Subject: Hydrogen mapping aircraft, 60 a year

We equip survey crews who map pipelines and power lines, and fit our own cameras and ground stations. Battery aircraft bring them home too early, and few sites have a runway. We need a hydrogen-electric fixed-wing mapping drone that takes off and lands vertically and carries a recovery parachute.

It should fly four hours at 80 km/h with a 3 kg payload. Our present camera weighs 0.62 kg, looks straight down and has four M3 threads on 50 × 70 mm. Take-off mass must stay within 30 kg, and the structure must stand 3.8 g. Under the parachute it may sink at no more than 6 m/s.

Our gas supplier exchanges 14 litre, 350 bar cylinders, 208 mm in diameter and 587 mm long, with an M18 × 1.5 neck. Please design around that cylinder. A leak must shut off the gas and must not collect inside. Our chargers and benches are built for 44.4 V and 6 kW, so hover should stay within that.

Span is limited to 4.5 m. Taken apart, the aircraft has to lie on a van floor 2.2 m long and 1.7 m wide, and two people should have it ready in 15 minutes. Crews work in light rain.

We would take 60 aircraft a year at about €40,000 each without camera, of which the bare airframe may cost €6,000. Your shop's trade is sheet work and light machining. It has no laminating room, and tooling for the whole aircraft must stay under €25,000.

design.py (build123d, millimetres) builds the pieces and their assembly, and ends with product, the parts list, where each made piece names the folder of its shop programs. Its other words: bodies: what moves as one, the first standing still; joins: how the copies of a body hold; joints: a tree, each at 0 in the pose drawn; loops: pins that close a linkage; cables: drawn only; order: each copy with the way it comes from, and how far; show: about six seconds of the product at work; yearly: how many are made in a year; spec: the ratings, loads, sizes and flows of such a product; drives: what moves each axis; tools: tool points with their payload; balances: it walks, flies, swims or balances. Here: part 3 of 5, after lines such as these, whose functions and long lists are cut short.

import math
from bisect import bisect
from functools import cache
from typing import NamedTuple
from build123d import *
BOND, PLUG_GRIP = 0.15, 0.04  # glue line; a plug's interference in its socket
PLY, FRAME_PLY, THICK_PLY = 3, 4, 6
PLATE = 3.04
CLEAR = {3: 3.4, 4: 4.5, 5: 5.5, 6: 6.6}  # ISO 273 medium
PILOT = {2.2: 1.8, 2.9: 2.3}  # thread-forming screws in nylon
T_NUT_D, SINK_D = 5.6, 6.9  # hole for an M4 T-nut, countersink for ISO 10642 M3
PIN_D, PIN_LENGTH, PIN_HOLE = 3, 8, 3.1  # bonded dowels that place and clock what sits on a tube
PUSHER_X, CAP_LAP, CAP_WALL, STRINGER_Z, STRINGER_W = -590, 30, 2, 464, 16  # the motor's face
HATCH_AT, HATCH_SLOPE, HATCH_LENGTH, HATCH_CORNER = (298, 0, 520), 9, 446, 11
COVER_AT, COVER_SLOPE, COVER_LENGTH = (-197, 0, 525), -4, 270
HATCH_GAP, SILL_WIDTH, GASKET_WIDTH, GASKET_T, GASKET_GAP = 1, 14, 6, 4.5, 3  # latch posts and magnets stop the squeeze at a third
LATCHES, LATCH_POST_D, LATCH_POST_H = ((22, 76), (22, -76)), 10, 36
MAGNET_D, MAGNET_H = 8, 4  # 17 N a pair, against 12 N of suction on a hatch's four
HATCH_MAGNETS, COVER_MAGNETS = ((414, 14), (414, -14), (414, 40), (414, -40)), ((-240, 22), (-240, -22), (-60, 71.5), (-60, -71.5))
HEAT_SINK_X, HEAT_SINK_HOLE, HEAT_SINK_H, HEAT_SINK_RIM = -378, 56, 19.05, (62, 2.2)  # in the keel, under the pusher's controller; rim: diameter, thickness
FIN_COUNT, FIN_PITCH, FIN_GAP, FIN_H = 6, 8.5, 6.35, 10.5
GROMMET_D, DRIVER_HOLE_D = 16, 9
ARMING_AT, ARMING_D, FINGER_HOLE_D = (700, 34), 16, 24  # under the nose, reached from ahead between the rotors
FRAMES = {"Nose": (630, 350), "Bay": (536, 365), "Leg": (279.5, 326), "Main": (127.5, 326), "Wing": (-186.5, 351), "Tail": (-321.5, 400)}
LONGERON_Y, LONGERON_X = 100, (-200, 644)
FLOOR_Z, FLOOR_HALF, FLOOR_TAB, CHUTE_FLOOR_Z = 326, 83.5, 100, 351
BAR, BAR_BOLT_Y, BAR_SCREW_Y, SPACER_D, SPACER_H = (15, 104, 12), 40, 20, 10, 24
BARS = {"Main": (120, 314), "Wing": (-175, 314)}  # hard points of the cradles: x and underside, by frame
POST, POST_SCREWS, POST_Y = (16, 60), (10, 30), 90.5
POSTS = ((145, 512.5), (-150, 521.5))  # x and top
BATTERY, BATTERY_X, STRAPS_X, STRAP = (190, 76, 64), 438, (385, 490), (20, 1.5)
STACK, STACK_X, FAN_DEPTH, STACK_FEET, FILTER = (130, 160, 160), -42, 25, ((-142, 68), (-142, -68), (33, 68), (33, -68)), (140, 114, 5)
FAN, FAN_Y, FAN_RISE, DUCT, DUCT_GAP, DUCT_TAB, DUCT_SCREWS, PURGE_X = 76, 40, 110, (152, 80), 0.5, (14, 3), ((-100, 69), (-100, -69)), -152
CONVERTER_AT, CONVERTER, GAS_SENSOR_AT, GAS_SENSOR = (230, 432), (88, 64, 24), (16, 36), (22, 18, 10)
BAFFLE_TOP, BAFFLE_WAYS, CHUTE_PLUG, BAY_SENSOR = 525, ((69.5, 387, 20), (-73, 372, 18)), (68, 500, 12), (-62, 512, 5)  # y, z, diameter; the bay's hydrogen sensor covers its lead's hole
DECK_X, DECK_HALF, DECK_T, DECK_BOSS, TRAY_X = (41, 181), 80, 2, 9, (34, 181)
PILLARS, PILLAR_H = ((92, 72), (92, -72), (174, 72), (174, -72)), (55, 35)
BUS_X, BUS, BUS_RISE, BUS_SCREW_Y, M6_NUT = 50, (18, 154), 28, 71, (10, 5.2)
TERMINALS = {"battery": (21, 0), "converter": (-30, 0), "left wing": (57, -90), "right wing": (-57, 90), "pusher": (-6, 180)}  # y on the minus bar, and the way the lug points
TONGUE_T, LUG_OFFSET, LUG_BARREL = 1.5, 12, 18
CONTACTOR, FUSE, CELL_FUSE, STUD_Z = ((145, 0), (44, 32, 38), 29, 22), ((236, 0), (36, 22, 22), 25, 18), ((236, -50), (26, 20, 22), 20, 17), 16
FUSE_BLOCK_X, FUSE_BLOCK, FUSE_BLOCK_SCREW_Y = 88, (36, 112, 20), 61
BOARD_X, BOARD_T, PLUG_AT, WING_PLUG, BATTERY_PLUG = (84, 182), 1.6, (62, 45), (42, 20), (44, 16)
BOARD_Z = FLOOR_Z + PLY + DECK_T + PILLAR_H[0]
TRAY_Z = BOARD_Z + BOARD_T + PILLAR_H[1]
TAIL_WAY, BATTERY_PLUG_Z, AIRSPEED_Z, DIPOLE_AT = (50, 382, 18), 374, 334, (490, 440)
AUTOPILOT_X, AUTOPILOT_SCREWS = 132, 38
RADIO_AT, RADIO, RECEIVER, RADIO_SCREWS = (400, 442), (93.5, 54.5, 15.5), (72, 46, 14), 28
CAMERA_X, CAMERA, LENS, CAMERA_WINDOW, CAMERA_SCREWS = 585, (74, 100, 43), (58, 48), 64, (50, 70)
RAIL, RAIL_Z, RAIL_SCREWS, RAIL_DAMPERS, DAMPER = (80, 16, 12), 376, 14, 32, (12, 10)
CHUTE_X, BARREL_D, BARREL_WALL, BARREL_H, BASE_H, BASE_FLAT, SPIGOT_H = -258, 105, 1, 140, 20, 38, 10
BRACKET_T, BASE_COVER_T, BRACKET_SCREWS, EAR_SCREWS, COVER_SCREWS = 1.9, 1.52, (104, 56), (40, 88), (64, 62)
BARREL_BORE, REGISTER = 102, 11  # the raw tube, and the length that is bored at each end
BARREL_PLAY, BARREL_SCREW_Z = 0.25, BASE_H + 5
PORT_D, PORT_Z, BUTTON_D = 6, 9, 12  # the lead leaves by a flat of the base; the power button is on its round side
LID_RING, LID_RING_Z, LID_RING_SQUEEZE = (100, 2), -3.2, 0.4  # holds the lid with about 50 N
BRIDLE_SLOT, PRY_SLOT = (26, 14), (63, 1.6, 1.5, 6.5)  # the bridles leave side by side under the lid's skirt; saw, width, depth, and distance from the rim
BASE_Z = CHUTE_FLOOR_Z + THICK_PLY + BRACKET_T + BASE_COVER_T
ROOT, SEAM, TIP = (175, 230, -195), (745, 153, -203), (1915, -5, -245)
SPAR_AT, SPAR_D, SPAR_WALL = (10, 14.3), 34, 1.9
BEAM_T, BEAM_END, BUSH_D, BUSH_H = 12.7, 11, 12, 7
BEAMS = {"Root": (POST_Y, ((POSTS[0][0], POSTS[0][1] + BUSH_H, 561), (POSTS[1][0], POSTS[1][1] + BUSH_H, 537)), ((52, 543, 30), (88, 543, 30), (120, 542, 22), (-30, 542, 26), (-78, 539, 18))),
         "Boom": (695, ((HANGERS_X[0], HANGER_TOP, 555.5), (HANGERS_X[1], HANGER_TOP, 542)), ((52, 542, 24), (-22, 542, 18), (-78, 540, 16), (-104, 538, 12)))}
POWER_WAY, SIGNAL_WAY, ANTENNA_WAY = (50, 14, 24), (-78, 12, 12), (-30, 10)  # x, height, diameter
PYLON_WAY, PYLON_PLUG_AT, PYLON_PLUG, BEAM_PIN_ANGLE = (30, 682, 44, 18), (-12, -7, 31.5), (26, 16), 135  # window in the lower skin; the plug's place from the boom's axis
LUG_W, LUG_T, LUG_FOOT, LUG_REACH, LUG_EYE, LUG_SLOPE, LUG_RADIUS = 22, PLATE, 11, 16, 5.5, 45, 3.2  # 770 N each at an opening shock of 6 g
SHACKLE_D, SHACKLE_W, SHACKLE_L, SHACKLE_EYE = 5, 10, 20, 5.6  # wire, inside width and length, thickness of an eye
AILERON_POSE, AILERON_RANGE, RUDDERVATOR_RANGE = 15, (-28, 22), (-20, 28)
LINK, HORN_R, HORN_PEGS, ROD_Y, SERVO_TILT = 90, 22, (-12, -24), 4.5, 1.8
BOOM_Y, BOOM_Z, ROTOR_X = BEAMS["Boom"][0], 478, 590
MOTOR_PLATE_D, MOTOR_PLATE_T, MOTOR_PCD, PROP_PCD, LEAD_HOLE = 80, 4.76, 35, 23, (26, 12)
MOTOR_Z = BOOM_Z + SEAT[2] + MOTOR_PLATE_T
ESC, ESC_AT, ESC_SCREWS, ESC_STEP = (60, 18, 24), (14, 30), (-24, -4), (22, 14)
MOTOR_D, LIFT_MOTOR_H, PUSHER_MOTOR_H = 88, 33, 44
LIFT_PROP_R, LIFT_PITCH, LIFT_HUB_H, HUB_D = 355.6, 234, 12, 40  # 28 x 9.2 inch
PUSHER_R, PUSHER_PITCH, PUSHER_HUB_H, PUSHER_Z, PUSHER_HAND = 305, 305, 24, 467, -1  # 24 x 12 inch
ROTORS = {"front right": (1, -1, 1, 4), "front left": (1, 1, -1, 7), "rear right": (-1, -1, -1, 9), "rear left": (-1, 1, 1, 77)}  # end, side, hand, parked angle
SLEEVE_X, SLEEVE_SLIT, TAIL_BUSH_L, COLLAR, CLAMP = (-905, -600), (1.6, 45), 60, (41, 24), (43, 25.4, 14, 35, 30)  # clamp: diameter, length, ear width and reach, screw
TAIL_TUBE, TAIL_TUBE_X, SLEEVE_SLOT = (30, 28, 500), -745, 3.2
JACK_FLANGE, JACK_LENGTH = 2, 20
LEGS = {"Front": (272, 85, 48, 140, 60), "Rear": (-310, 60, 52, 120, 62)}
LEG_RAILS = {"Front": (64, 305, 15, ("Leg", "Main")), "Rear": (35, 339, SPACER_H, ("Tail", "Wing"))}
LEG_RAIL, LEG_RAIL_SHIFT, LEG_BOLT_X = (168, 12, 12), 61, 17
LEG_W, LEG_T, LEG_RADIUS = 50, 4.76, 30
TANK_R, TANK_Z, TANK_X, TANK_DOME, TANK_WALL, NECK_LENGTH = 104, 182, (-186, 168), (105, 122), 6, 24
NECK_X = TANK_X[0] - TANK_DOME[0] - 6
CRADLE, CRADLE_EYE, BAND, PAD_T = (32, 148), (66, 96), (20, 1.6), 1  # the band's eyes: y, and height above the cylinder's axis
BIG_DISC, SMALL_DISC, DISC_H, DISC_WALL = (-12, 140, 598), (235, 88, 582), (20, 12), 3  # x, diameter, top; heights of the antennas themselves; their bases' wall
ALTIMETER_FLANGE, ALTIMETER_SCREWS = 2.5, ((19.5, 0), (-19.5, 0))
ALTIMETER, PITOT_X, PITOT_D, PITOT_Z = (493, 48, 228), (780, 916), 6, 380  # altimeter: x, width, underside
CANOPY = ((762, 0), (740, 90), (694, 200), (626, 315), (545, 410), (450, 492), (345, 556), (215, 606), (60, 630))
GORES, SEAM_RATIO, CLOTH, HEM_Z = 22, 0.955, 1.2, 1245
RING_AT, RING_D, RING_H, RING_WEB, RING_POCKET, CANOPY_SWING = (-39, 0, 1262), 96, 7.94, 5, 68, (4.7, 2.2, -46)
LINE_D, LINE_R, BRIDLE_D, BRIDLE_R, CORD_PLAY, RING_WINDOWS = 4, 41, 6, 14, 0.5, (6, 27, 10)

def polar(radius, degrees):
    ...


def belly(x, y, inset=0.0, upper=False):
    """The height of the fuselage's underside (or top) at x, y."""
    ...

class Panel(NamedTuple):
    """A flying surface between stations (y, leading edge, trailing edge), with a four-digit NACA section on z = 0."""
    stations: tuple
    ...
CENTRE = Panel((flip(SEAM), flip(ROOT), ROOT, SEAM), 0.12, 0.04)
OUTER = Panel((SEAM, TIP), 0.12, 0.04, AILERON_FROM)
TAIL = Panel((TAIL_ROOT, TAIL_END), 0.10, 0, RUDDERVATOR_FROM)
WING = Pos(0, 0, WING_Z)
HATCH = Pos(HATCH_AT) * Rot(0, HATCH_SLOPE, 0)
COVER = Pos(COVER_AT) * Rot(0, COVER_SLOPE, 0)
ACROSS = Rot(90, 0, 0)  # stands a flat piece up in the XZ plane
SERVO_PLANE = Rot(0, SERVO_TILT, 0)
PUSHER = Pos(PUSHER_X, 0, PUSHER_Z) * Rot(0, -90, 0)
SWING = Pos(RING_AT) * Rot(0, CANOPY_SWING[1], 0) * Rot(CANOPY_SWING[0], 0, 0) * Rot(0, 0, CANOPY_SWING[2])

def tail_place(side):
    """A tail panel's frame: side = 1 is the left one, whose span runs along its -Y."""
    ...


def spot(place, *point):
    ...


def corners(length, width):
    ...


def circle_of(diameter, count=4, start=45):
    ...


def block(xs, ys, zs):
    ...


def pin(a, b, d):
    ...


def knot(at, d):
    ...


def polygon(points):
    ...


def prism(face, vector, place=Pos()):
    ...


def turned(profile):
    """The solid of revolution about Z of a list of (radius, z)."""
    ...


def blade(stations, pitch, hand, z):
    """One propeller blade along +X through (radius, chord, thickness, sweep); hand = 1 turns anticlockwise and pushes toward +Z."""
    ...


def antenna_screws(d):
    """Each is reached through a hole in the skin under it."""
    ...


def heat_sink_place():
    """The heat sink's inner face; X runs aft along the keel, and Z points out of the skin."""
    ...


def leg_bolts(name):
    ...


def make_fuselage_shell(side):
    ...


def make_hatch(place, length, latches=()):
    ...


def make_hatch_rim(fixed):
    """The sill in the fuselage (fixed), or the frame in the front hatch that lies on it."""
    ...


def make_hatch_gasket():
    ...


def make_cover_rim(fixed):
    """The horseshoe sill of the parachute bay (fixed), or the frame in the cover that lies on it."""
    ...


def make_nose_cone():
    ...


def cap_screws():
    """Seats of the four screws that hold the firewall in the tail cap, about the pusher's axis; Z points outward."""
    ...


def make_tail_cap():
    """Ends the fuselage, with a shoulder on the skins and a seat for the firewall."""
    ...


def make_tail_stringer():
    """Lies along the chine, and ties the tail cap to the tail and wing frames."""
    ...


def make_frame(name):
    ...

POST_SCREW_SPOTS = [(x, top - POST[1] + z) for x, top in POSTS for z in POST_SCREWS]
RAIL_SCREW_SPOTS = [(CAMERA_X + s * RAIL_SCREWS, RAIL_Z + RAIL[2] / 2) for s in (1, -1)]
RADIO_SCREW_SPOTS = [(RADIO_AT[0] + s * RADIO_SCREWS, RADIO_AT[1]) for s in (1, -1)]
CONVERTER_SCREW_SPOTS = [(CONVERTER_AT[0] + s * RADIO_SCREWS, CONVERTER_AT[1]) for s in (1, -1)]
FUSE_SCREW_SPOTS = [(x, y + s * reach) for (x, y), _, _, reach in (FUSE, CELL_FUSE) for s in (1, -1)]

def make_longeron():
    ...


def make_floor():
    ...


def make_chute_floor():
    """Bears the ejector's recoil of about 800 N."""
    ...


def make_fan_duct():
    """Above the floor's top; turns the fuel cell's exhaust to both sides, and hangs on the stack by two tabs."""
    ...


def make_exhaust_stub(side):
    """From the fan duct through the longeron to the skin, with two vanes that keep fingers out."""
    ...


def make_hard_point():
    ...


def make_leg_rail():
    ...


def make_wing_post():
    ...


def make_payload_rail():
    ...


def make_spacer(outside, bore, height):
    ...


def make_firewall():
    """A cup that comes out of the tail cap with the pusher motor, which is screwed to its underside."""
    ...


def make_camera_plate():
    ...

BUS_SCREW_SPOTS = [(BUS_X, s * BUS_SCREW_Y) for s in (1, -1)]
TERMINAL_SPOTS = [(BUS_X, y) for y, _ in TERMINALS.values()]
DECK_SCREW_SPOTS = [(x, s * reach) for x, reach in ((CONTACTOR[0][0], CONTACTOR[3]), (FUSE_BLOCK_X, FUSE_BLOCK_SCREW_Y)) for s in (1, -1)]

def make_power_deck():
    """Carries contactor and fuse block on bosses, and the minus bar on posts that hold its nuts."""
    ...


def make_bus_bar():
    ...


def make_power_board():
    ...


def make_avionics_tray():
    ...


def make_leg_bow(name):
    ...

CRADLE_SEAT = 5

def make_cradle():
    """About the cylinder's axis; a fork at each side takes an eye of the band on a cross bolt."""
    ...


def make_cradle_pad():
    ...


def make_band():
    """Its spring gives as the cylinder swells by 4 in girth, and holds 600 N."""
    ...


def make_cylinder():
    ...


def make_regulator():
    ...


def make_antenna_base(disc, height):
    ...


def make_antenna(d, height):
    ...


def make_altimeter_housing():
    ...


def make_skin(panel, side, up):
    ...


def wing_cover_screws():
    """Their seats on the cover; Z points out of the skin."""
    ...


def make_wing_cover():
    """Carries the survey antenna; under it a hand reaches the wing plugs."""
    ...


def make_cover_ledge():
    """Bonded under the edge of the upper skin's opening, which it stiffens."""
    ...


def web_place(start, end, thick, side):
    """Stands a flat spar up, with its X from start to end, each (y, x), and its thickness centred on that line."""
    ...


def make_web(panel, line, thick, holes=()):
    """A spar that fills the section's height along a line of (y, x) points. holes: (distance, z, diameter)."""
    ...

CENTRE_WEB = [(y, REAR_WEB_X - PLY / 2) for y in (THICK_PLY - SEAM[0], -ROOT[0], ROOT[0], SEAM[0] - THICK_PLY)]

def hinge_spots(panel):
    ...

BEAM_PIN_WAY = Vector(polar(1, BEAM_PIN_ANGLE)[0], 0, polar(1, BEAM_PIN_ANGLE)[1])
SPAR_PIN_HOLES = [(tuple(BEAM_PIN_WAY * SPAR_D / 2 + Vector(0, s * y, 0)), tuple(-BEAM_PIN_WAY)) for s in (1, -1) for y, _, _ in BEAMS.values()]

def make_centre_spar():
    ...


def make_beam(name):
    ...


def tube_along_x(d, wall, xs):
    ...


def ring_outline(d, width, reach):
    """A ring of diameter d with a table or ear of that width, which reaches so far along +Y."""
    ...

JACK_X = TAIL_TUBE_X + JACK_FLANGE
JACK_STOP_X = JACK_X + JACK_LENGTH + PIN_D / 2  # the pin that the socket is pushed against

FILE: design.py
def make_tail_sleeve():
    with BuildPart() as sleeve:
        add(tube_along_x(SPAR_D, SPAR_WALL, SLEEVE_X))
        with BuildSketch():
            with Locations((SLEEVE_X[0], 0)):
                SlotOverall(2 * SLEEVE_SLIT[1], SLEEVE_SLOT)
        extrude(amount=-SPAR_D, mode=Mode.SUBTRACT)
        add(pin((JACK_STOP_X, 0, 0), (JACK_STOP_X, SPAR_D, 0), PIN_HOLE), mode=Mode.SUBTRACT)
    return sleeve.part


def make_tail_clamp():
    """A slit collar round Z, which the screw along X draws shut on the sleeve's slit end."""
    d, length, width, reach, screw = CLAMP
    with BuildPart() as clamp:
        extrude(ring_outline(d, width, reach), length, dir=(0, 0, 1))
        Hole(SPAR_D / 2 + 0.02)
        add(block((-SLEEVE_SLIT[0] / 2, SLEEVE_SLIT[0] / 2), (0, 50), (0, length)), mode=Mode.SUBTRACT)
        add([pin((0, screw, length / 2), (s * 20, screw, length / 2), e) for s, e in ((1, CLEAR[4]), (-1, 4))], mode=Mode.SUBTRACT)
    return clamp.part


# ---------------------------------------------------------------- Motors and propellers

BELL_FROM, BELL_CAP, STATOR_SLOTS, POLES = 7, 6, 24, 28


def make_stator(height):
    """Base, bearing tube with two 6901 bearings, and the wound stator."""
    top = height - BELL_CAP - 1
    with BuildPart() as stator:
        add(turned([(9, 0), (35, 0), (MOTOR_D / 2, 4), (MOTOR_D / 2, BELL_FROM - 0.5), (28, BELL_FROM - 0.5), (28, top), (6.03, top), (6.03, top - 6), (11, top - 6), (11, 9), (6.03, 9), (6.03, 3), (9, 3)]))
        with BuildSketch(Plane.XY.offset(BELL_FROM + 2)):
            with PolarLocations(33, STATOR_SLOTS):
                Rectangle(11.5, 6)
        extrude(amount=top - BELL_FROM - 3)
        add([pin((*p, 0), (*p, 7), 4) for p in circle_of(MOTOR_PCD)], mode=Mode.SUBTRACT)
    return stator.part


def make_bell(height, pusher=False):
    """Bell with magnets, cooling windows and shaft; the pusher's shaft runs on through its propeller."""
    under = height - BELL_CAP
    nose = [(5, height), (5, height + PUSHER_HUB_H + 16), (0, height + PUSHER_HUB_H + 16)] if pusher else [(5, height), (5, height + 4), (0, height + 4)]
    with BuildPart() as bell:
        add(turned([(0, 1), (8, 1), (8, 2.95), (6, 2.95), (6, under - 0.95), (8, under - 0.95), (8, under), (42, under), (42, BELL_FROM), (MOTOR_D / 2, BELL_FROM), (MOTOR_D / 2, height - 5), (38, height - 2), (HUB_D / 2, height - 1), (HUB_D / 2, height), *nose]))
        with BuildSketch(Plane.XY.offset(BELL_FROM + 1)):
            with PolarLocations(41, POLES):
                Rectangle(3, 7)
        extrude(amount=under - BELL_FROM - 3)
        with BuildSketch(Plane.XY.offset(under)):
            with PolarLocations(30, 6, 30):
                SlotOverall(20, 11, rotation=90)
        extrude(amount=BELL_CAP, mode=Mode.SUBTRACT)
        if pusher:
            add([pin((s * 13, 0, height), (s * 13, 0, height + 6), 4) for s in (1, -1)])  # drive pins
        else:
            add([pin((*p, under), (*p, height), 3) for p in circle_of(PROP_PCD)], mode=Mode.SUBTRACT)
    return bell.part


def make_propeller(stations, pitch, hand, height, pusher=False):
    one = blade(stations, pitch, hand, height / 2)
    with BuildPart() as propeller:
        Cylinder(HUB_D / 2, height, align=(Align.CENTER, Align.CENTER, Align.MIN))
        add([one, Rot(0, 0, 180) * one])
        add(pin((0, 0, -5), (0, 0, 40), 10.05), mode=Mode.SUBTRACT)
        add([pin((s * 13, 0, height - 7), (s * 13, 0, 40), 4.1) for s in (1, -1)] if pusher else [pin((*p, -5), (*p, 40), 3.2) for p in circle_of(PROP_PCD)], mode=Mode.SUBTRACT)
    return propeller.part


def make_esc():
    """Its mounting face is z = 0, the case hangs below."""
    with BuildPart() as esc:
        Box(*ESC, align=(Align.CENTER, Align.CENTER, Align.MAX))
        with BuildSketch(Plane.YZ):
            with Locations(*[(y, -ESC[2]) for y in (-5, 0, 5)]):
                Rectangle(2.5, 8)
        extrude(amount=ESC[0], both=True, mode=Mode.SUBTRACT)
        add(block((ESC[0] / 2 - ESC_STEP[0], ESC[0]), (-ESC[1], ESC[1]), (-ESC_STEP[1], 0)), mode=Mode.SUBTRACT)
        add([pin((x, 0, 0), (x, 0, -7), 3) for x in ESC_SCREWS], mode=Mode.SUBTRACT)
    return esc.part


PUSHER_ESC_X = -sum(ESC_SCREWS) / 2
HEAT_SINK_SPOTS = [(PUSHER_ESC_X + x, 0) for x in ESC_SCREWS]
FIN_SLOTS = [(k - FIN_COUNT / 2) * FIN_PITCH for k in range(FIN_COUNT + 1)]


def make_heat_sink():
    """The pusher's controller is screwed to z = 0 on thermal paste. The rim lies inside the belly, and the fins stand in the airstream."""
    with BuildPart() as sink:
        for d, height in (HEAT_SINK_RIM, (HEAT_SINK_HOLE - 2 * BOND, HEAT_SINK_H)):
            with BuildSketch():
                Circle(d / 2)
            extrude(amount=height)
        with BuildSketch(Plane.XY.offset(HEAT_SINK_H)):
            with Locations(*[(0, y) for y in FIN_SLOTS]):
                Rectangle(HEAT_SINK_RIM[0], FIN_GAP)
        extrude(amount=-FIN_H, mode=Mode.SUBTRACT)
        with Locations(*HEAT_SINK_SPOTS):
            Hole(CLEAR[3] / 2)
    return sink.part


# ---------------------------------------------------------------- Parachute

def base_outline():
    with BuildSketch() as outline:
        Circle(BARREL_D / 2)
        Rectangle(BARREL_D + 1, 2 * BASE_FLAT, mode=Mode.INTERSECT)
    return outline.face()


def make_chute_base():
    inside = BARREL_D / 2 - BARREL_WALL - BARREL_PLAY
    with BuildPart() as base:
        extrude(base_outline(), BASE_H - 2, dir=(0, 0, 1))
        add(turned([(0, BASE_H - 2), (BARREL_D / 2, BASE_H - 2), (BARREL_D / 2, BASE_H), (inside, BASE_H), (inside, BASE_H + SPIGOT_H - 1), (inside - 1, BASE_H + SPIGOT_H), (inside - 6, BASE_H + SPIGOT_H), (inside - 6, BASE_H + 1), (0, BASE_H + 1)]))
        with BuildSketch():  # electronics bay
            Circle(BARREL_D / 2 - 3)
            Rectangle(BARREL_D, 2 * BASE_FLAT - 5, mode=Mode.INTERSECT)
            with Locations(*corners(*COVER_SCREWS)):
                Circle(4.6, mode=Mode.SUBTRACT)
        extrude(amount=BASE_H - 2, mode=Mode.SUBTRACT)
        for x, y in corners(*EAR_SCREWS):  # mounting ears in the two recesses
            add(block((x - 4.5, x + 4.5), (math.copysign(BASE_FLAT, y), y + math.copysign(4, y)), (-BASE_COVER_T, 9)) - block((-60, 60), (-BASE_FLAT - 0.4, BASE_FLAT + 0.4), (-5, 0)))
        add([pin((*p, -5), (*p, 10), PILOT[2.9]) for p in corners(*EAR_SCREWS)], mode=Mode.SUBTRACT)
        add([pin((*p, 0), (*p, 10), PILOT[2.2]) for p in corners(*COVER_SCREWS)], mode=Mode.SUBTRACT)
        add([pin((*polar(40, a), BARREL_SCREW_Z), (*polar(60, a), BARREL_SCREW_Z), PILOT[2.2]) for a in range(45, 360, 90)], mode=Mode.SUBTRACT)
        add([pin((0, -30, PORT_Z), (0, -45, PORT_Z), PORT_D), pin((40, 0, PORT_Z), (60, 0, PORT_Z), BUTTON_D + 2 * BOND), pin((0, 0, 10), (0, 0, 30), 5)], mode=Mode.SUBTRACT)
    return base.part


def make_base_cover():
    with BuildPart() as cover:
        with BuildSketch():
            add(base_outline())
            with Locations(*corners(*COVER_SCREWS)):
                Circle(1.2, mode=Mode.SUBTRACT)
        extrude(amount=BASE_COVER_T)
    return cover.part


def make_chute_bracket():
    with BuildPart() as bracket:
        with BuildSketch():
            RectangleRounded(BRACKET_SCREWS[0] + 14, EAR_SCREWS[1] + 14, 7)
            RectangleRounded(COVER_SCREWS[0] + 8, COVER_SCREWS[1] + 8, 4, mode=Mode.SUBTRACT)  # room for the base cover's screws
            for spots, d in ((BRACKET_SCREWS, CLEAR[4]), (EAR_SCREWS, 3.2)):
                with Locations(*corners(*spots)):
                    Circle(d / 2, mode=Mode.SUBTRACT)
        extrude(amount=BRACKET_T)
    return bracket.part


def make_barrel():
    with BuildPart() as barrel:
        with BuildSketch():
            Circle(BARREL_D / 2)
            Circle(BARREL_BORE / 2, mode=Mode.SUBTRACT)
        extrude(amount=BARREL_H)
        add([pin((0, 0, z), (0, 0, z + REGISTER), BARREL_D - 2 * BARREL_WALL) for z in (0, BARREL_H - REGISTER)], mode=Mode.SUBTRACT)
        add([pin((0, 0, BARREL_SCREW_Z - BASE_H), (*polar(60, a), BARREL_SCREW_Z - BASE_H), 2.4) for a in range(45, 360, 90)], mode=Mode.SUBTRACT)
        add(block((-BARREL_D, 0), (-BRIDLE_SLOT[0] / 2, BRIDLE_SLOT[0] / 2), (BARREL_H - BRIDLE_SLOT[1], BARREL_H)), mode=Mode.SUBTRACT)
        saw, width, depth, below = PRY_SLOT
        with BuildSketch(Plane.XY.offset(BARREL_H - below)):
            with Locations(*circle_of(BARREL_D + saw - 2 * depth)):
                Circle(saw / 2)
        extrude(amount=width, mode=Mode.SUBTRACT)
    return barrel.part


def make_barrel_lid():
    fit = BARREL_D / 2 - BARREL_WALL - BARREL_PLAY
    root = BARREL_D / 2 - BARREL_WALL - LID_RING[1] + LID_RING_SQUEEZE
    low, high = (LID_RING_Z + s * 0.7 * LID_RING[1] for s in (-1, 1))
    with BuildPart() as lid:
        add(turned([(0, 0.5), (fit - 3, 0.5), (fit - 3, -7), (fit - 0.6, -7), (fit, -6), (fit, low), (root, low), (root, high), (fit, high), (fit, 0), (BARREL_D / 2, 0), (BARREL_D / 2, 1.5), (BARREL_D / 2 - 0.5, 2), (0, 2)]))
    return lid.part


def make_film_cup():
    r = BARREL_BORE / 2 - 3 * BARREL_PLAY
    with BuildPart() as cup:
        add(turned([(0, 0), (r, 0), (r, 115), (r - 0.6, 115), (r - 0.6, 0.6), (0, 0.6)]))
    return cup.part


def canopy_body(inset, past=0.0):
    profile = Edge.make_spline([Vector(r, h) for r, h in CANOPY])
    rows = [(profile @ (k / 15)) + (profile % (k / 15)).cross(Vector(0, 0, -inset)) for k in range(16)]
    rows[0] = Vector(CANOPY[0][0] - inset, 0)
    wires = []
    for r, h, _ in rows:
        at = lambda k, ratio: (*polar(r * ratio, 360 * k / GORES), h)
        wires.append([Edge.make_three_point_arc(at(k, SEAM_RATIO), at(k + 0.5, 1), at(k + 1, SEAM_RATIO)) for k in range(GORES)])
    return [Wire(edges) for edges in wires]


def make_canopy():
    outside, inside = canopy_body(0), canopy_body(CLOTH)
    rings = outside + inside[::-1] + outside[:1]
    faces = [Face.make_surface_from_curves(p, q) for a, b in zip(rings, rings[1:]) for p, q in zip(a.edges(), b.edges())]
    with BuildPart() as canopy:
        add(Solid(Shell(faces)))
    return canopy.part

def make_line():
    """A suspension line: knotted under the collector ring, sewn to the hem at a seam."""
    top, low = (CANOPY[0][0] * SEAM_RATIO - CLOTH / 2, 0, HEM_Z), (LINE_R, 0, RING_H + LINE_D)
    with BuildPart() as line:
        add([pin((LINE_R, 0, 0), low, LINE_D), pin((LINE_R, 0, -6), (LINE_R, 0, 0), 2 * LINE_D), knot(low, LINE_D + 1), pin(low, Vector(top) - Vector(0, 0, 10), LINE_D), pin(Vector(top) - Vector(0, 0, 16), top, LINE_D + 4)])
    return line.part


def make_collector_ring():
    count, radius, d = RING_WINDOWS
    with BuildPart() as ring:
        add(turned([(0, 0), (RING_D / 2, 0), (RING_D / 2, RING_H), (RING_POCKET / 2, RING_H), (RING_POCKET / 2, RING_WEB), (0, RING_WEB)]))
        with PolarLocations(LINE_R, GORES // 2):
            Hole((LINE_D + CORD_PLAY) / 2)
        with Locations(*circle_of(2 * BRIDLE_R, start=45 - CANOPY_SWING[2])):
            Hole((BRIDLE_D + CORD_PLAY) / 2)
        with PolarLocations(radius, count):
            Hole(d / 2)
    return ring.part


def lug_place(k, side):
    x, _, top = BEAMS["Boom"][1][k]
    return Pos(x, side * BOOM_Y, top + BUSH_H) * Rot(0, 0, math.degrees(math.atan2(-side * BOOM_Y, RING_AT[0] - x)))


def shackle_place(k, side):
    """In the middle of its pin, which bears on the lug's eye; X points along the lug."""
    return lug_place(k, side) * Pos(LUG_FOOT, 0, LUG_T + LUG_RADIUS) * Rot(0, -LUG_SLOPE, 0) * Pos(LUG_REACH + (LUG_EYE - SHACKLE_D) / 2 - 0.02, 0, -LUG_T / 2 - LUG_RADIUS)


SHACKLE_HALF = (SHACKLE_W + SHACKLE_D + SHACKLE_EYE) / 2


def make_shackle():
    bend = (SHACKLE_W + SHACKLE_D) / 2
    straight = SHACKLE_L + SHACKLE_D - bend
    with BuildPart() as shackle:
        with BuildLine(Plane.XZ) as bow:
            Line((0, bend), (straight, bend))
            ThreePointArc((straight, bend), (straight + bend, 0), (straight, -bend))
            Line((straight, -bend), (0, -bend))
        with BuildSketch(Plane((0, 0, bend), z_dir=(1, 0, 0))):
            Circle(SHACKLE_D / 2)
        sweep(path=bow.line)
        for s, bore in ((1, LUG_EYE), (-1, SHACKLE_D)):
            ends = (0, 0, s * (SHACKLE_HALF - SHACKLE_EYE)), (0, 0, s * SHACKLE_HALF)
            add(pin(*ends, 2 * SHACKLE_D))
            add(pin(*ends, bore), mode=Mode.SUBTRACT)
    return shackle.part


def make_shackle_pin():
    with BuildPart() as screw:
        add(turned([(0, -SHACKLE_HALF), (SHACKLE_D / 2, -SHACKLE_HALF), (SHACKLE_D / 2, SHACKLE_HALF), (4, SHACKLE_HALF), (4, SHACKLE_HALF + 2), (0, SHACKLE_HALF + 2)]))
        with BuildSketch(Plane.YZ):
            with Locations((0, SHACKLE_HALF + 5)):
                Circle(4)
                Circle(1, mode=Mode.SUBTRACT)  # for locking wire
        extrude(amount=1.25, both=True)
    return screw.part


def make_bridle(k, side):
    """One leg, from its knot on the collector ring to its spliced eye on a shackle."""
    hole = SWING * Rot(0, 0, -CANOPY_SWING[2]) * Pos(*corners(*[2 * polar(BRIDLE_R, 45)[0]] * 2)[2 * k + (side < 0)])
    loop = BRIDLE_D + 1
    eye = shackle_place(k, side) * Pos(SHACKLE_D / 2 + SHACKLE_L - BRIDLE_D / 2 - 0.02 + loop, 0, 0)
    low, start = spot(hole, 0, 0, -BRIDLE_D), spot(eye, loop + 1, 0, 0)
    with BuildPart() as bridle:
        add([pin(low, spot(hole, 0, 0, RING_WEB), BRIDLE_D), pin(spot(hole, 0, 0, RING_WEB), spot(hole, 0, 0, RING_WEB + 8), 2 * BRIDLE_D), knot(low, BRIDLE_D + 1), pin(low, start, BRIDLE_D)])
        add(eye * Solid.make_torus(loop, BRIDLE_D / 2))
    return bridle.part


# ---------------------------------------------------------------- Bought units and standard parts

def make_case(length, width, height, threads=(), radius=3):
    """A plain case standing on z = 0, with blind threads (x, y, diameter) in its underside."""
    with BuildPart() as case:
        with BuildSketch():
            RectangleRounded(length, width, radius)
        extrude(amount=height)
        chamfer(case.edges().group_by(Axis.Z)[-1], min(radius / 2, 1.5))
        for x, y, d in threads:
            add(pin((x, y, 0), (x, y, 7), d), mode=Mode.SUBTRACT)
    return case.part


def make_eared_case(size, reach, screw):
    """A case on a foot with two holes, across Y."""
    with BuildPart() as case:
        add(make_case(*size))
        with BuildSketch():
            SlotCenterToCenter(2 * reach, 10, rotation=90)
            with Locations((0, reach), (0, -reach)):
                Circle(screw / 2, mode=Mode.SUBTRACT)
        extrude(amount=PLATE)
    return case.part


def make_stud_case(unit, screw):
    """A contactor or fuse holder, with a terminal stud at each end."""
    _, size, studs, reach = unit
    with BuildPart() as case:
        add([make_eared_case(size, reach, screw), make_case(2 * studs + 14, size[1] - 4, STUD_Z - 4, radius=2)])
        add([pin((s * studs, 0, STUD_Z - 4), (s * studs, 0, STUD_Z + 4), 8) for s in (1, -1)])
    return case.part


def make_cable_lug(upright):
    """A crimped ring terminal for M6; its barrel lies along X, or stands up and takes two cores."""
    with BuildPart() as lug:
        with BuildSketch():
            with Locations((LUG_OFFSET / 2 - 1, 0)):
                SlotCenterToCenter(LUG_OFFSET - 2, 13)
            Circle(3.2, mode=Mode.SUBTRACT)
        extrude(amount=TONGUE_T)
        with BuildSketch(Plane.XY if upright else Plane.YZ.offset(LUG_OFFSET - 4)):
            with Locations((LUG_OFFSET, 0) if upright else (0, 5.2)):
                SlotOverall(12.6, 7.5, rotation=90) if upright else Circle(5)
        extrude(amount=LUG_BARREL if upright else LUG_BARREL - 4)
    return lug.part


def make_fuel_cell():
    length, width, height = STACK
    with BuildPart() as cell:
        add(Pos(STACK_X, 0, 0) * make_case(length, width, height, radius=5))
        add([block((STACK_X - length / 2 + 8, STACK_X + length / 2 + 1), (y - 2, y + 2), (height - 3, height + 1)) for y in range(-60, 61, 15)], mode=Mode.SUBTRACT)
        add([block((STACK_X + length / 2 - 12, STACK_X + length / 2 + 1), (-68, 68), (z, z + 5)) for z in range(40, 146, 10)], mode=Mode.SUBTRACT)  # air channels
        add([pin((*p, height - 7), (*p, height), 3) for p in DUCT_SCREWS], mode=Mode.SUBTRACT)
        for y in (FAN_Y, -FAN_Y):
            fan = Pos(STACK_X - length / 2, y, FAN_RISE) * Rot(0, -90, 0)
            add(fan * (make_case(FAN, FAN, FAN_DEPTH) - turned([(13, 4), (35, 4), (35, 30), (13, 30)])))
            add([fan * Rot(0, 0, a) * Pos(23, 0, 14) * Rot(35, 0, 0) * block((-11, 11), (-9, 9), (-0.6, 0.6)) for a in range(0, 360, 72)])
        for x, y in STACK_FEET:
            add(block((x + math.copysign(6, x), STACK_X), (y - 6, y + 6), (0, 3)) - pin((x, y, 0), (x, y, 3), CLEAR[4]))
    return cell.part


def make_battery():
    with BuildPart() as battery:
        add(make_case(*BATTERY, radius=4))
        add(Plane((-BATTERY[0] / 2, 0, BATTERY_PLUG_Z - FLOOR_Z - PLY), x_dir=(0, 1, 0), z_dir=(-1, 0, 0)) * prism(keyed_nose(*BATTERY_PLUG), (0, 0, -7)), mode=Mode.SUBTRACT)
    return battery.part


def make_autopilot():
    with BuildPart() as pilot:
        add(make_case(94, 44, 17, [(s * AUTOPILOT_SCREWS, 0, 3) for s in (1, -1)]))
        add(Pos(0, 0, 17) * make_case(38, 38, 16))
        add([block((x - 3, x + 3), (y - 7, y + 7), (12, 17)) for x in (-38, -28, 28, 38) for y in (-10, 10)], mode=Mode.SUBTRACT)  # keyed sockets
    return pilot.part


def make_camera():
    """Hangs under z = 0 and looks down."""
    with BuildPart() as camera:
        add(Rot(180, 0, 0) * make_case(*CAMERA, [(*p, 3) for p in corners(*CAMERA_SCREWS)], 5))
        d, low = LENS[0], -CAMERA[2] - LENS[1]
        add(turned([(0, -CAMERA[2]), (d / 2 + 2, -CAMERA[2]), (d / 2 + 2, low + 22), (d / 2, low + 20), (d / 2, low), (d / 2 - 6, low), (d / 2 - 10, low + 4), (0, low + 2)]))
    return camera.part


def make_altimeter():
    with BuildPart() as altimeter:
        with BuildSketch():
            RectangleRounded(ALTIMETER[1], ALTIMETER[1], 6)
            with Locations(*ALTIMETER_SCREWS):
                Circle(1.2, mode=Mode.SUBTRACT)
        extrude(amount=ALTIMETER_FLANGE)
        add(make_case(30, 40, 26 + ALTIMETER_FLANGE))
        add([pin((0, s * 10, 0), (0, s * 10, 1), 16) for s in (1, -1)], mode=Mode.SUBTRACT)  # sending and receiving lens
    return altimeter.part


def make_pitot():
    length, r = PITOT_X[1] - PITOT_X[0], PITOT_D / 2
    return make_turned((1, 0), (r, 0), (r, length - 8), (r - 1.2, length - 1), (1, length))


def make_damper():
    d, height = DAMPER
    with BuildPart() as damper:
        add(turned([(0, -8), (2, -8), (2, 0), (d / 2, 0), (d / 2, 1.5), (d / 2 - 1.5, height / 2), (d / 2, height - 1.5), (d / 2, height), (2, height), (2, height - 6), (0, height - 6)]))
    return damper.part


def make_grommet():
    """Its outer lip lies on z = 0."""
    r = GROMMET_D / 2
    return make_turned((r - 1.75, -4.8), (r + 1, -4.8), (r + 1, -3.8), (r, -3.8), (r, 0), (r + 1.5, 0), (r + 1.5, 0.8), (r - 1.75, 0.8))


def make_pillar(height):
    with BuildPart() as pillar:
        with BuildSketch():
            RegularPolygon(3.5, 6, major_radius=False)
        extrude(amount=height)
        add(pin((0, 0, -6), (0, 0, 0), 4))
        add(pin((0, 0, height - 9), (0, 0, height), 4), mode=Mode.SUBTRACT)
    return pillar.part


def make_strap():
    with BuildPart() as strap:
        with BuildSketch(Plane.YZ):
            with Locations((0, (BATTERY[2] - PLY) / 2)):
                RectangleRounded(2 * BATTERY[1] + 2 * STRAP[1], BATTERY[2] + PLY + 2 * STRAP[1], STRAP[1])
                Rectangle(2 * BATTERY[1], BATTERY[2] + PLY, mode=Mode.SUBTRACT)
        extrude(amount=STRAP[0] / 2, both=True)
    return strap.part


def keyed_nose(length, width):
    return polygon([(-length / 2 + 1.5, -width / 2 + 1.5), (length / 2 - 1.5, -width / 2 + 1.5), (length / 2 - 3, width / 2 - 1.5), (-length / 2 + 3, width / 2 - 1.5)])


def make_connector(size, socket, depth):
    """Half of a keyed connector that mates at z = 0: the socket's body lies below, the plug's above with its nose in the socket."""
    length, width = size
    with BuildPart() as half:
        add(block((-length / 2, length / 2), (-width / 2, width / 2), (0, -depth if socket else depth)))
        add(prism(keyed_nose(length, width if socket else width + PLUG_GRIP), (0, 0, -depth / 2)), mode=Mode.SUBTRACT if socket else Mode.ADD)
    return half.part


def make_round_connector(d, socket, nose, ring=0):
    """With ring, the plug has a ribbed locking ring of that diameter."""
    with BuildPart() as half:
        add(pin((0, 0, 0), (0, 0, -20 if socket else 15), d))
        add(pin((0, 0, -9), (0, 0, 0), nose), mode=Mode.SUBTRACT if socket else Mode.ADD)
        if ring:
            with BuildSketch():
                Circle(ring / 2)
                with PolarLocations(ring / 2, 16):
                    Circle(0.6, mode=Mode.SUBTRACT)
            extrude(amount=8)
    return half.part


def make_jack(socket):
    """Three contact rings on a stepped nose, which mate at any angle; the plug's flange lies on the tail tube's end."""
    outside, inside = TAIL_TUBE[0] / 2, TAIL_TUBE[1] / 2 - BOND
    nose = [(0, -9), (4, -9), (4, -6), (6, -6), (6, -3), (8, -3), (8, 0)]
    body = [(outside, 0), (outside, -JACK_LENGTH), (0, -JACK_LENGTH)] if socket else [(outside - BOND, 0), (outside - BOND, JACK_FLANGE), (inside, JACK_FLANGE), (inside, 15), (0, 15)]
    return make_turned(*nose, *body)


def make_turned(*profile):
    with BuildPart() as part:
        add(turned(profile))
    return part.part


def make_o_ring(bore, cord):
    with BuildPart() as ring:
        Torus((bore + cord) / 2, cord / 2)
    return ring.part


def make_tube(outside, bore, length):
    return make_turned((bore / 2, 0), (outside / 2, 0), (outside / 2, length), (bore / 2, length))


@cache
def make_screw(name):
    """ISO 4762, ISO 7380, ISO 10642 or a pan-head thread-forming screw, by its name."""
    kind, size = name.split()
    d, length = map(float, size.lstrip("M").split("x"))
    head, high, key = {"ISO4762": {3: (5.5, 3, 2.5), 4: (7, 4, 3), 5: (8.5, 5, 4), 6: (10, 6, 5)}, "ISO7380": {3: (5.7, 1.65, 2), 4: (7.6, 2.2, 2.5), 5: (9.5, 2.75, 3), 6: (10.5, 3.3, 4)},
                       "ISO10642": {3: (6.72, 0, 2)}, "TAPPING": {2.2: (4.2, 1.8, 1.5), 2.9: (5.5, 2.4, 2)}}[kind][d]
    crown = {"ISO4762": [(d / 2, 0), (head / 2, 0), (head / 2, 0.9 * high), (0.45 * head, high)], "ISO10642": [(d / 2, (d - head) / 2), (head / 2, 0)]}
    with BuildPart() as screw:
        add(turned([(0, -length), (0.39 * d, -length), (d / 2, 0.12 * d - length), *crown.get(kind, [(d / 2, 0), (head / 2, 0), (head / 2, 0.2 * high), (0.43 * head, 0.55 * high), (0.27 * head, high)]), (0, high)]))
        with BuildSketch(Plane.XY.offset(high)):
            RegularPolygon(key / 2, 6, major_radius=False)
        extrude(amount=-0.4 * d, mode=Mode.SUBTRACT)
    return screw.part


def make_nut(d, flats, high, total=0):
    """A hexagon nut; with total, it has a locking collar up to that height."""
    with BuildPart() as nut:
        with BuildSketch():
            RegularPolygon(flats / 2, 6, major_radius=False)
        extrude(amount=high)
        if total:
            add(turned([(0, high), (0.47 * flats, high), (0.4 * flats, total), (0, total)]))
        Hole(d / 2)
    return nut.part


# ---------------------------------------------------------------- Places

SIDES = (1, -1)  # left, right
X, Y, Z = Vector(1, 0, 0), Vector(0, 1, 0), Vector(0, 0, 1)
ALONG = Plane.YZ.location  # turns a piece's Z along X


def aim(at, direction):
    """Places a screw at its seat, with its shank along direction."""
    return Plane(at, z_dir=-Vector(direction)).location


def rib_place(y, thick, side):
    return Pos(0, y + thick if side > 0 else -y, 0) * ACROSS


class Control(NamedTuple):
    """A control surface with its servo; arm and horn are equal and parallel, so both turn alike."""
    name: str
    panel: Panel
    hinge: Location
    pose: float
    travel: tuple

    @property
    def servo(self):
        return self.hinge * SERVO_PLANE

    @property
    def flap(self):
        return self.hinge * Rot(0, self.panel.droop + self.pose, 0)

    @property
    def arm(self):
        return self.hinge * Pos(spot(SERVO_PLANE, LINK, 0, 0)) * Rot(0, self.panel.droop + self.pose, 0)

    @property
    def rod(self):
        return self.hinge * Pos(spot(Rot(0, self.panel.droop + self.pose, 0), 0, ROD_Y, -HORN_R)) * SERVO_PLANE


HAND = {1: "Left", -1: "Right"}
CONTROLS = [*(Control(f"{HAND[s].lower()} aileron", OUTER, WING * OUTER.hinge(s), -s * AILERON_POSE, AILERON_RANGE) for s in SIDES),
            *(Control(f"{HAND[s].lower()} ruddervator", TAIL, tail_place(s) * TAIL.hinge(-s), 0, RUDDERVATOR_RANGE) for s in SIDES)]
BOOMS = [Pos(0, s * BOOM_Y, BOOM_Z) for s in SIDES]
MOTORS = [Pos(end * ROTOR_X, side * BOOM_Y, MOTOR_Z) * Rot(0, 0, 90 - 90 * end) for end, side, _, _ in ROTORS.values()]
SPUN = [motor * Rot(0, 0, rotor[3]) for motor, rotor in zip(MOTORS, ROTORS.values())]
CHUTE = Pos(CHUTE_X, 0, BASE_Z) * Rot(0, 0, 90)  # its button faces the finger hole
CHUTE_MATE = aim((FRAMES["Wing"][0] + FRAME_PLY - 20, *CHUTE_PLUG[:2]), X)
FLOOR_TOP = FLOOR_Z + PLY
CAMERA_Z = RAIL_Z + RAIL[2] + DAMPER[1]
MATE_Z, MATE_DEPTH, SEAM_DEPTH = TRAY_Z + PLY + 4, 16, 14
OUTSIDE = LONGERON_Y + PLY / 2
TAIL_FRAME_X = FRAMES["Tail"][0]
PUSHER_ESC = heat_sink_place() * Pos(PUSHER_ESC_X, 0, 0)
BATTERY_REAR = BATTERY_X - BATTERY[0] / 2
CLAMP_PLACE = Plane((SLEEVE_X[0], 0, 0), x_dir=-Y, z_dir=X).location
ARMING = aim((*ARMING_AT, belly(*ARMING_AT) - 4), Z)
DECK_TOP, BUS_Z = FLOOR_TOP + DECK_BOSS, FLOOR_TOP + BUS_RISE + PLATE
LUGS = {name: Pos(BUS_X, y, BUS_Z) * Rot(0, 0, turn) for name, (y, turn) in TERMINALS.items()}
GAS_SENSOR_PLACE = HATCH * aim((*GAS_SENSOR_AT, -PLY), Z)
BAY_SENSOR_PLACE = Plane((FRAMES["Wing"][0], *BAY_SENSOR[:2]), x_dir=Y, z_dir=-X).location
SHACKLES = [shackle_place(k, s) for s in SIDES for k in (0, 1)]
# Screws in metal threads go in with medium thread-locker
SCREWS = {"Hard point screw": "ISO7380 M4x16", "Post screw": "ISO7380 M4x16", "Rail screw": "ISO7380 M4x12", "Radio screw": "ISO7380 M3x8", "Belly bolt": "ISO7380 M5x40",
          "Fuel cell screw": "ISO4762 M4x8", "Deck screw": "TAPPING 2.9x9.5", "Tray screw": "ISO7380 M4x8", "Autopilot screw": "ISO7380 M3x8", "Camera screw": "ISO7380 M3x8",
          "Damper screw": "ISO7380 M4x8", "Hatch screw": "ISO7380 M4x40", "Antenna screw": "ISO7380 M4x8", "Front wing bolt": "ISO7380 M6x60", "Rear wing bolt": "ISO7380 M6x30",
          "Front boom bolt": "ISO7380 M6x50", "Rear boom bolt": "ISO7380 M6x40", "Latch screw": "ISO4762 M4x10", "Servo screw": "TAPPING 2.2x9.5", "Servo lid screw": "TAPPING 2.9x9.5",
          "Arm screw": "ISO4762 M3x10", "Horn screw": "ISO4762 M3x14", "Motor screw": "ISO7380 M4x10", "Seat screw": "ISO7380 M4x10", "Controller screw": "ISO10642 M3x10",
          "Pusher controller screw": "ISO7380 M3x14", "Propeller screw": "ISO7380 M3x20", "Clamp screw": "ISO4762 M4x14", "Tail screw": "ISO4762 M4x14",
          "Base cover screw": "TAPPING 2.2x6.5", "Barrel screw": "TAPPING 2.2x6.5", "Ear screw": "TAPPING 2.9x9.5", "Bracket screw": "ISO4762 M4x10",
          "Firewall screw": "ISO7380 M4x8", "Duct screw": "ISO7380 M3x8", "Altimeter screw": "TAPPING 2.2x9.5", "Cap screw": "ISO7380 M4x10", "Front leg bolt": "ISO7380 M5x30",
          "Band bolt": "ISO4762 M5x40", "Fuse screw": "ISO4762 M4x8", "Terminal screw": "ISO4762 M6x12", "Converter screw": "ISO7380 M3x8", "Wing cover screw": "TAPPING 2.9x9.5"}


def screws(name, places):
    return [place * make_screw(SCREWS[name]) for place in places]


def copies(piece, places):
    return [place * piece for place in places]


if __name__ == "__main__":
    t_nut = make_turned((2, -1), (6.5, -1), (6.5, 0), (T_NUT_D / 2, 0), (T_NUT_D / 2, PLY), (2, PLY))
    magnet = make_turned((0, 0), (MAGNET_D / 2, 0), (MAGNET_D / 2, MAGNET_H), (0, MAGNET_H))
    magnet_spots = [*(HATCH * Pos(*p, GASKET_GAP / 2) for p in HATCH_MAGNETS), *(COVER * Pos(*p) for p in COVER_MAGNETS)]
    belly_spots = [(x, s * BAR_BOLT_Y, z - SPACER_H) for x, z in BARS.values() for s in SIDES]
    front_spots, rear_spots = ([(x, y, z - spacer) for x, y in leg_bolts(name)] for name, (_, z, spacer, _) in LEG_RAILS.items())
    leg_rails = [Pos(LEGS[name][0], s * y, z) * Rot(0, 0, 180 * (name == "Rear")) * Pos(-LEG_RAIL_SHIFT, 0, 0) for name, (y, z, _, _) in LEG_RAILS.items() for s in SIDES]
    dowel = make_turned((0, 0), (PIN_D / 2, 0), (PIN_D / 2, PIN_LENGTH), (0, PIN_LENGTH))
    cradles = [Pos(x, 0, TANK_Z) for x, _ in BARS.values()]
    band_eyes = [cradle * Pos(0, s * CRADLE_EYE[0], CRADLE_EYE[1]) for cradle in cradles for s in SIDES]
    wing_mates = [Pos(PLUG_AT[0], s * PLUG_AT[1], MATE_Z) for s in SIDES]
    seam_mates = [WING * Plane((SIGNAL_WAY[0], s * SEAM[0], SIGNAL_WAY[1]), x_dir=X, z_dir=s * Y).location for s in SIDES]
    tail_mates = [boom * aim((JACK_X, 0, 0), X) for boom in BOOMS]
    pylon_mates = [boom * Plane((PYLON_PLUG_AT[0], s * PYLON_PLUG_AT[1], PYLON_PLUG_AT[2]), x_dir=Y, z_dir=X).location for boom, s in zip(BOOMS, SIDES)]
    hinges = [(c, Pos(0, y, 0)) for c in CONTROLS for y in hinge_spots(c.panel)]
    discs = [(Pos(disc[0], 0, disc[2] - high), disc[1]) for disc, high in zip((BIG_DISC, SMALL_DISC), DISC_H)]
    assembly = Compound(children=[
        Pos() * make_fuselage_shell(1),  # Left fuselage shell-1
        Pos() * make_fuselage_shell(-1),  # Right fuselage shell-1
        Pos() * make_nose_cone(),  # Nose cone-1
        Pos(PITOT_X[0], 0, PITOT_Z) * ALONG * make_pitot(),  # Pitot tube-1
        Pos(FRAMES["Nose"][0], 0, 0) * ALONG * make_frame("Nose"),  # Nose frame-1
        Pos(FRAMES["Bay"][0], 0, 0) * ALONG * make_frame("Bay"),  # Bay frame-1
        Pos(FRAMES["Leg"][0], 0, 0) * ALONG * make_frame("Leg"),  # Leg frame-1
        Pos(FRAMES["Main"][0], 0, 0) * ALONG * make_frame("Main"),  # Main frame-1
        Pos(FRAMES["Wing"][0], 0, 0) * ALONG * make_frame("Wing"),  # Wing frame-1
        Pos(TAIL_FRAME_X, 0, 0) * ALONG * make_frame("Tail"),  # Tail frame-1
        Pos() * make_tail_cap(),  # Tail cap-1
        *copies(make_tail_stringer(), [Pos(0, 0, STRINGER_Z), Pos(0, 0, STRINGER_Z + FRAME_PLY) * Rot(180, 0, 0)]),  # Tail stringer
        PUSHER * Rot(180, 0, 0) * make_firewall(),  # Firewall-1
        *screws("Cap screw", [PUSHER * seat for seat in cap_screws()]),  # Cap screw
        *copies(make_longeron(), [rib_place(LONGERON_Y - PLY / 2, PLY, s) for s in SIDES]),  # Longeron
        Pos(0, 0, FLOOR_Z) * make_floor(),  # Floor-1
        Pos(CHUTE_X, 0, CHUTE_FLOOR_Z) * make_chute_floor(),  # Parachute floor-1
        *copies(t_nut, [Pos(*p, FLOOR_Z) for p in STACK_FEET + PILLARS]),  # T-nut
        *copies(t_nut, [Pos(CHUTE_X + x, y, CHUTE_FLOOR_Z) for x, y in corners(*BRACKET_SCREWS[::-1])] + [HATCH * Pos(*p, -PLY) for p in LATCHES]),  # T-nut
        *copies(t_nut, [Pos(*p, FLOOR_Z) for p in FUSE_SCREW_SPOTS]),  # T-nut
        *copies(make_leg_rail(), leg_rails),  # Leg rail
        *copies(make_hard_point(), [Pos(x, 0, z) for x, z in BARS.values()]),  # Hard point
        *screws("Hard point screw", [aim((x + math.copysign(BAR[0] / 2 + FRAME_PLY, x), s * BAR_SCREW_Y, z + BAR[2] / 2), (-x, 0, 0)) for x, z in BARS.values() for s in SIDES]),  # Hard point screw
        *copies(make_wing_post(), [Pos(x, s * POST_Y, top - POST[1]) for s in SIDES for x, top in POSTS]),  # Wing post
        *screws("Post screw", [aim((x, s * OUTSIDE, z), -s * Y) for s in SIDES for x, z in POST_SCREW_SPOTS]),  # Post screw
        *copies(make_payload_rail(), [Pos(CAMERA_X, s * POST_Y, RAIL_Z) for s in SIDES]),  # Payload rail
        *screws("Rail screw", [aim((x, s * OUTSIDE, z), -s * Y) for s in SIDES for x, z in RAIL_SCREW_SPOTS]),  # Rail screw
        HATCH * Pos(0, 0, -PLY) * make_hatch_rim(True),  # Hatch sill-1
        HATCH * make_hatch_gasket(),  # Hatch gasket-1
        HATCH * Pos(0, 0, GASKET_GAP) * make_hatch_rim(False),  # Hatch frame-1
        HATCH * make_hatch(HATCH, HATCH_LENGTH, LATCHES),  # Front hatch-1
        *copies(make_spacer(LATCH_POST_D, CLEAR[4], LATCH_POST_H), [HATCH * Pos(*p) for p in LATCHES]),  # Latch post
        *screws("Hatch screw", [HATCH * Pos(*p, LATCH_POST_H) for p in LATCHES]),  # Hatch screw
        COVER * Pos(0, 0, -PLY) * make_cover_rim(True),  # Cover sill-1
        COVER * Pos(0, 0, HATCH_GAP) * make_cover_rim(False),  # Cover frame-1
        COVER * make_hatch(COVER, -COVER_LENGTH),  # Parachute cover-1
        *copies(magnet, [place * Pos(0, 0, -MAGNET_H) for place in magnet_spots]),  # Sill magnet
        *copies(magnet, magnet_spots),  # Hatch magnet
        Pos(LEGS["Front"][0], 0, 0) * make_leg_bow("Front"),  # Front leg bow-1
        Pos(LEGS["Rear"][0], 0, 0) * make_leg_bow("Rear"),  # Rear leg bow-1
        *copies(make_spacer(SPACER_D, CLEAR[5], SPACER_H), [Pos(p) for p in belly_spots + rear_spots]),  # Belly spacer
        *copies(make_spacer(SPACER_D, CLEAR[5], LEG_RAILS["Front"][2]), [Pos(p) for p in front_spots]),  # Front leg spacer
        *screws("Belly bolt", [aim((x, y, z - seat), Z) for spots, seat in ((belly_spots, CRADLE_SEAT), (rear_spots, LEG_T)) for x, y, z in spots]),  # Belly bolt
        *screws("Front leg bolt", [aim((x, y, z - LEG_T), Z) for x, y, z in front_spots]),  # Front leg bolt
        *copies(make_cradle(), cradles),  # Cradle
        *copies(make_cradle_pad(), cradles),  # Cradle pad
        *copies(make_band(), cradles),  # Cylinder band
        *screws("Band bolt", [eye * aim((CRADLE[0] / 2, 0, 0), -X) for eye in band_eyes]),  # Band bolt
        *copies(make_nut(5, 8, 4.7, 6.2), [eye * aim((-CRADLE[0] / 2, 0, 0), X) for eye in band_eyes]),  # Band nut
        Pos(0, 0, TANK_Z) * make_cylinder(),  # Hydrogen cylinder-1
        Pos(NECK_X, 0, TANK_Z) * ALONG * make_regulator(),  # Regulator-1
        Pos(0, 0, FLOOR_TOP) * make_fuel_cell(),  # Fuel cell-1
        *screws("Fuel cell screw", [Pos(*p, FLOOR_TOP + 3) for p in STACK_FEET]),  # Fuel cell screw
        Pos(0, 0, FLOOR_TOP) * make_fan_duct(),  # Fan duct-1
        *screws("Duct screw", [Pos(*p, FLOOR_TOP + STACK[2] + DUCT_TAB[1]) for p in DUCT_SCREWS]),  # Duct screw
        Pos() * make_exhaust_stub(1),  # Left exhaust stub-1
        Pos() * make_exhaust_stub(-1),  # Right exhaust stub-1
        Pos(STACK_X + STACK[0] / 2, 0, FLOOR_TOP + 93) * ALONG * make_case(*FILTER),  # Intake filter-1
        Plane((CONVERTER_AT[0], PLY - OUTSIDE, CONVERTER_AT[1]), x_dir=X, z_dir=Y) * make_case(*CONVERTER, [(s * RADIO_SCREWS, 0, 3) for s in SIDES]),  # Hybrid converter-1
        *screws("Converter screw", [aim((x, -OUTSIDE, z), Y) for x, z in CONVERTER_SCREW_SPOTS]),  # Converter screw
        *copies(make_case(*GAS_SENSOR), [GAS_SENSOR_PLACE, BAY_SENSOR_PLACE]),  # Hydrogen sensor
        *copies(make_battery(), [Pos(BATTERY_X, s * BATTERY[1] / 2, FLOOR_TOP) for s in SIDES]),  # Lift battery
        *copies(make_connector(BATTERY_PLUG, False, 14), [Plane((BATTERY_REAR, s * BATTERY[1] / 2, BATTERY_PLUG_Z), x_dir=Y, z_dir=-X).location for s in SIDES]),  # Battery plug
        *copies(make_strap(), [Pos(x, 0, FLOOR_TOP) for x in STRAPS_X]),  # Battery strap
        Pos(0, 0, FLOOR_TOP) * make_power_deck(),  # Power deck-1
        Pos(BUS_X, 0, BUS_Z - PLATE) * make_bus_bar(),  # Bus bar-1
        *copies(make_nut(6, *M6_NUT), [Pos(*p, BUS_Z - PLATE - M6_NUT[1]) for p in TERMINAL_SPOTS]),  # Terminal nut
        *copies(make_cable_lug(False), list(LUGS.values())[:2]),  # Straight lug
        *copies(make_cable_lug(True), list(LUGS.values())[2:]),  # Angled lug
        *screws("Terminal screw", [lug * Pos(0, 0, TONGUE_T) for lug in LUGS.values()]),  # Terminal screw
        Pos(*CONTACTOR[0], DECK_TOP) * make_stud_case(CONTACTOR, 3.2),  # Contactor-1
        Pos(FUSE_BLOCK_X, 0, DECK_TOP) * make_eared_case(FUSE_BLOCK, FUSE_BLOCK_SCREW_Y, 3.2),  # Fuse block-1
        *screws("Deck screw", [Pos(*p, BUS_Z) for p in BUS_SCREW_SPOTS] + [Pos(*p, DECK_TOP + PLATE) for p in DECK_SCREW_SPOTS]),  # Deck screw
        Pos(*FUSE[0], FLOOR_TOP) * make_stud_case(FUSE, CLEAR[4]),  # Main fuse-1
        Pos(*CELL_FUSE[0], FLOOR_TOP) * make_stud_case(CELL_FUSE, CLEAR[4]),  # Fuel cell fuse-1
        *screws("Fuse screw", [Pos(*p, FLOOR_TOP + PLATE) for p in FUSE_SCREW_SPOTS]),  # Fuse screw
        *copies(make_pillar(PILLAR_H[0]), [Pos(*p, FLOOR_TOP + DECK_T) for p in PILLARS]),  # Lower pillar
        Pos(0, 0, BOARD_Z) * make_power_board(),  # Power board-1
        *copies(make_pillar(PILLAR_H[1]), [Pos(*p, BOARD_Z + BOARD_T) for p in PILLARS]),  # Upper pillar
        Pos(0, 0, TRAY_Z) * make_avionics_tray(),  # Avionics tray-1
        *screws("Tray screw", [Pos(*p, TRAY_Z + PLY) for p in PILLARS]),  # Tray screw
        Pos(AUTOPILOT_X, 0, TRAY_Z + PLY) * make_autopilot(),  # Autopilot-1
        *screws("Autopilot screw", [aim((AUTOPILOT_X + s * AUTOPILOT_SCREWS, 0, TRAY_Z), Z) for s in SIDES]),  # Autopilot screw
        *copies(make_connector(WING_PLUG, True, MATE_DEPTH), wing_mates),  # Wing socket
        *copies(make_connector(WING_PLUG, False, MATE_DEPTH), wing_mates),  # Wing plug
        Plane((RADIO_AT[0], OUTSIDE - PLY, RADIO_AT[1]), x_dir=X, z_dir=-Y) * make_case(*RADIO, [(s * RADIO_SCREWS, 0, 3) for s in SIDES]),  # Data radio-1
        Plane((RADIO_AT[0], PLY - OUTSIDE, RADIO_AT[1]), x_dir=X, z_dir=Y) * make_case(*RECEIVER, [(s * RADIO_SCREWS, 0, 3) for s in SIDES]),  # Satellite receiver-1
        *screws("Radio screw", [aim((x, s * OUTSIDE, z), -s * Y) for s in SIDES for x, z in RADIO_SCREW_SPOTS]),  # Radio screw
        Plane((DIPOLE_AT[0], OUTSIDE - PLY, DIPOLE_AT[1]), x_dir=X, z_dir=-Y) * make_case(16, 70, 6),  # Radio antenna-1
        Pos(FRAMES["Nose"][0] + FRAME_PLY, 0, AIRSPEED_Z) * ALONG * make_case(30, 18, 12),  # Airspeed sensor-1
        ARMING * make_round_connector(ARMING_D - 0.2, True, 10),  # Arming socket-1
        ARMING * make_round_connector(ARMING_D - 0.2, False, 10),  # Arming plug-1
        *copies(make_damper(), [Pos(CAMERA_X + x, y, CAMERA_Z - DAMPER[1]) for x, y in corners(2 * RAIL_DAMPERS, 2 * POST_Y)]),  # Damper
        Pos(CAMERA_X, 0, CAMERA_Z) * make_camera_plate(),  # Camera plate-1
        Pos(CAMERA_X, 0, CAMERA_Z) * make_camera(),  # Mapping camera-1
        *screws("Camera screw", [Pos(CAMERA_X + x, y, CAMERA_Z + PLATE) for x, y in corners(*CAMERA_SCREWS)]),  # Camera screw
        *screws("Damper screw", [Pos(CAMERA_X + x, y, CAMERA_Z + PLATE) for x, y in corners(2 * RAIL_DAMPERS, 2 * POST_Y)]),  # Damper screw
        Pos(ALTIMETER[0], 0, 0) * make_altimeter_housing(),  # Altimeter housing-1
        Pos(ALTIMETER[0], 0, ALTIMETER[2]) * make_altimeter(),  # Laser altimeter-1
        *screws("Altimeter screw", [aim((ALTIMETER[0] + x, y, ALTIMETER[2]), Z) for x, y in ALTIMETER_SCREWS]),  # Altimeter screw
        Pos(BIG_DISC[0], 0, 0) * make_antenna_base(BIG_DISC, DISC_H[0]),  # Survey antenna base-1
        discs[0][0] * make_antenna(BIG_DISC[1], DISC_H[0]),  # Survey antenna-1
        Pos(SMALL_DISC[0], 0, 0) * make_antenna_base(SMALL_DISC, DISC_H[1]),  # Compass antenna base-1
        discs[1][0] * make_antenna(SMALL_DISC[1], DISC_H[1]),  # Compass antenna-1
        *screws("Antenna screw", [place * aim((*p, -DISC_WALL), Z) for place, d in discs for p in antenna_screws(d)]),  # Antenna screw

        WING * make_skin(CENTRE, 1, 1),  # Centre upper skin-1
        WING * make_skin(CENTRE, 1, -1),  # Centre lower skin-1
        WING * Pos(SPAR_AT[0], 0, SPAR_AT[1]) * make_centre_spar(),  # Centre spar-1
        *copies(dowel, [WING * aim(Vector(SPAR_AT[0], 0, SPAR_AT[1]) + Vector(at) - BEAM_PIN_WAY * (SPAR_WALL - BOND), along) for at, along in SPAR_PIN_HOLES]),  # Locating pin
        WING * make_wing_cover(),  # Wing cover-1
        WING * make_cover_ledge(),  # Cover ledge-1
        *screws("Wing cover screw", [WING * seat for seat in wing_cover_screws()]),  # Wing cover screw
        WING * web_place(CENTRE_WEB[0], CENTRE_WEB[-1], PLY, 1) * make_web(CENTRE, CENTRE_WEB, PLY),  # Centre rear spar-1
        *copies(make_beam("Root"), [WING * rib_place(POST_Y - BEAM_T / 2, BEAM_T, s) for s in SIDES]),  # Root beam
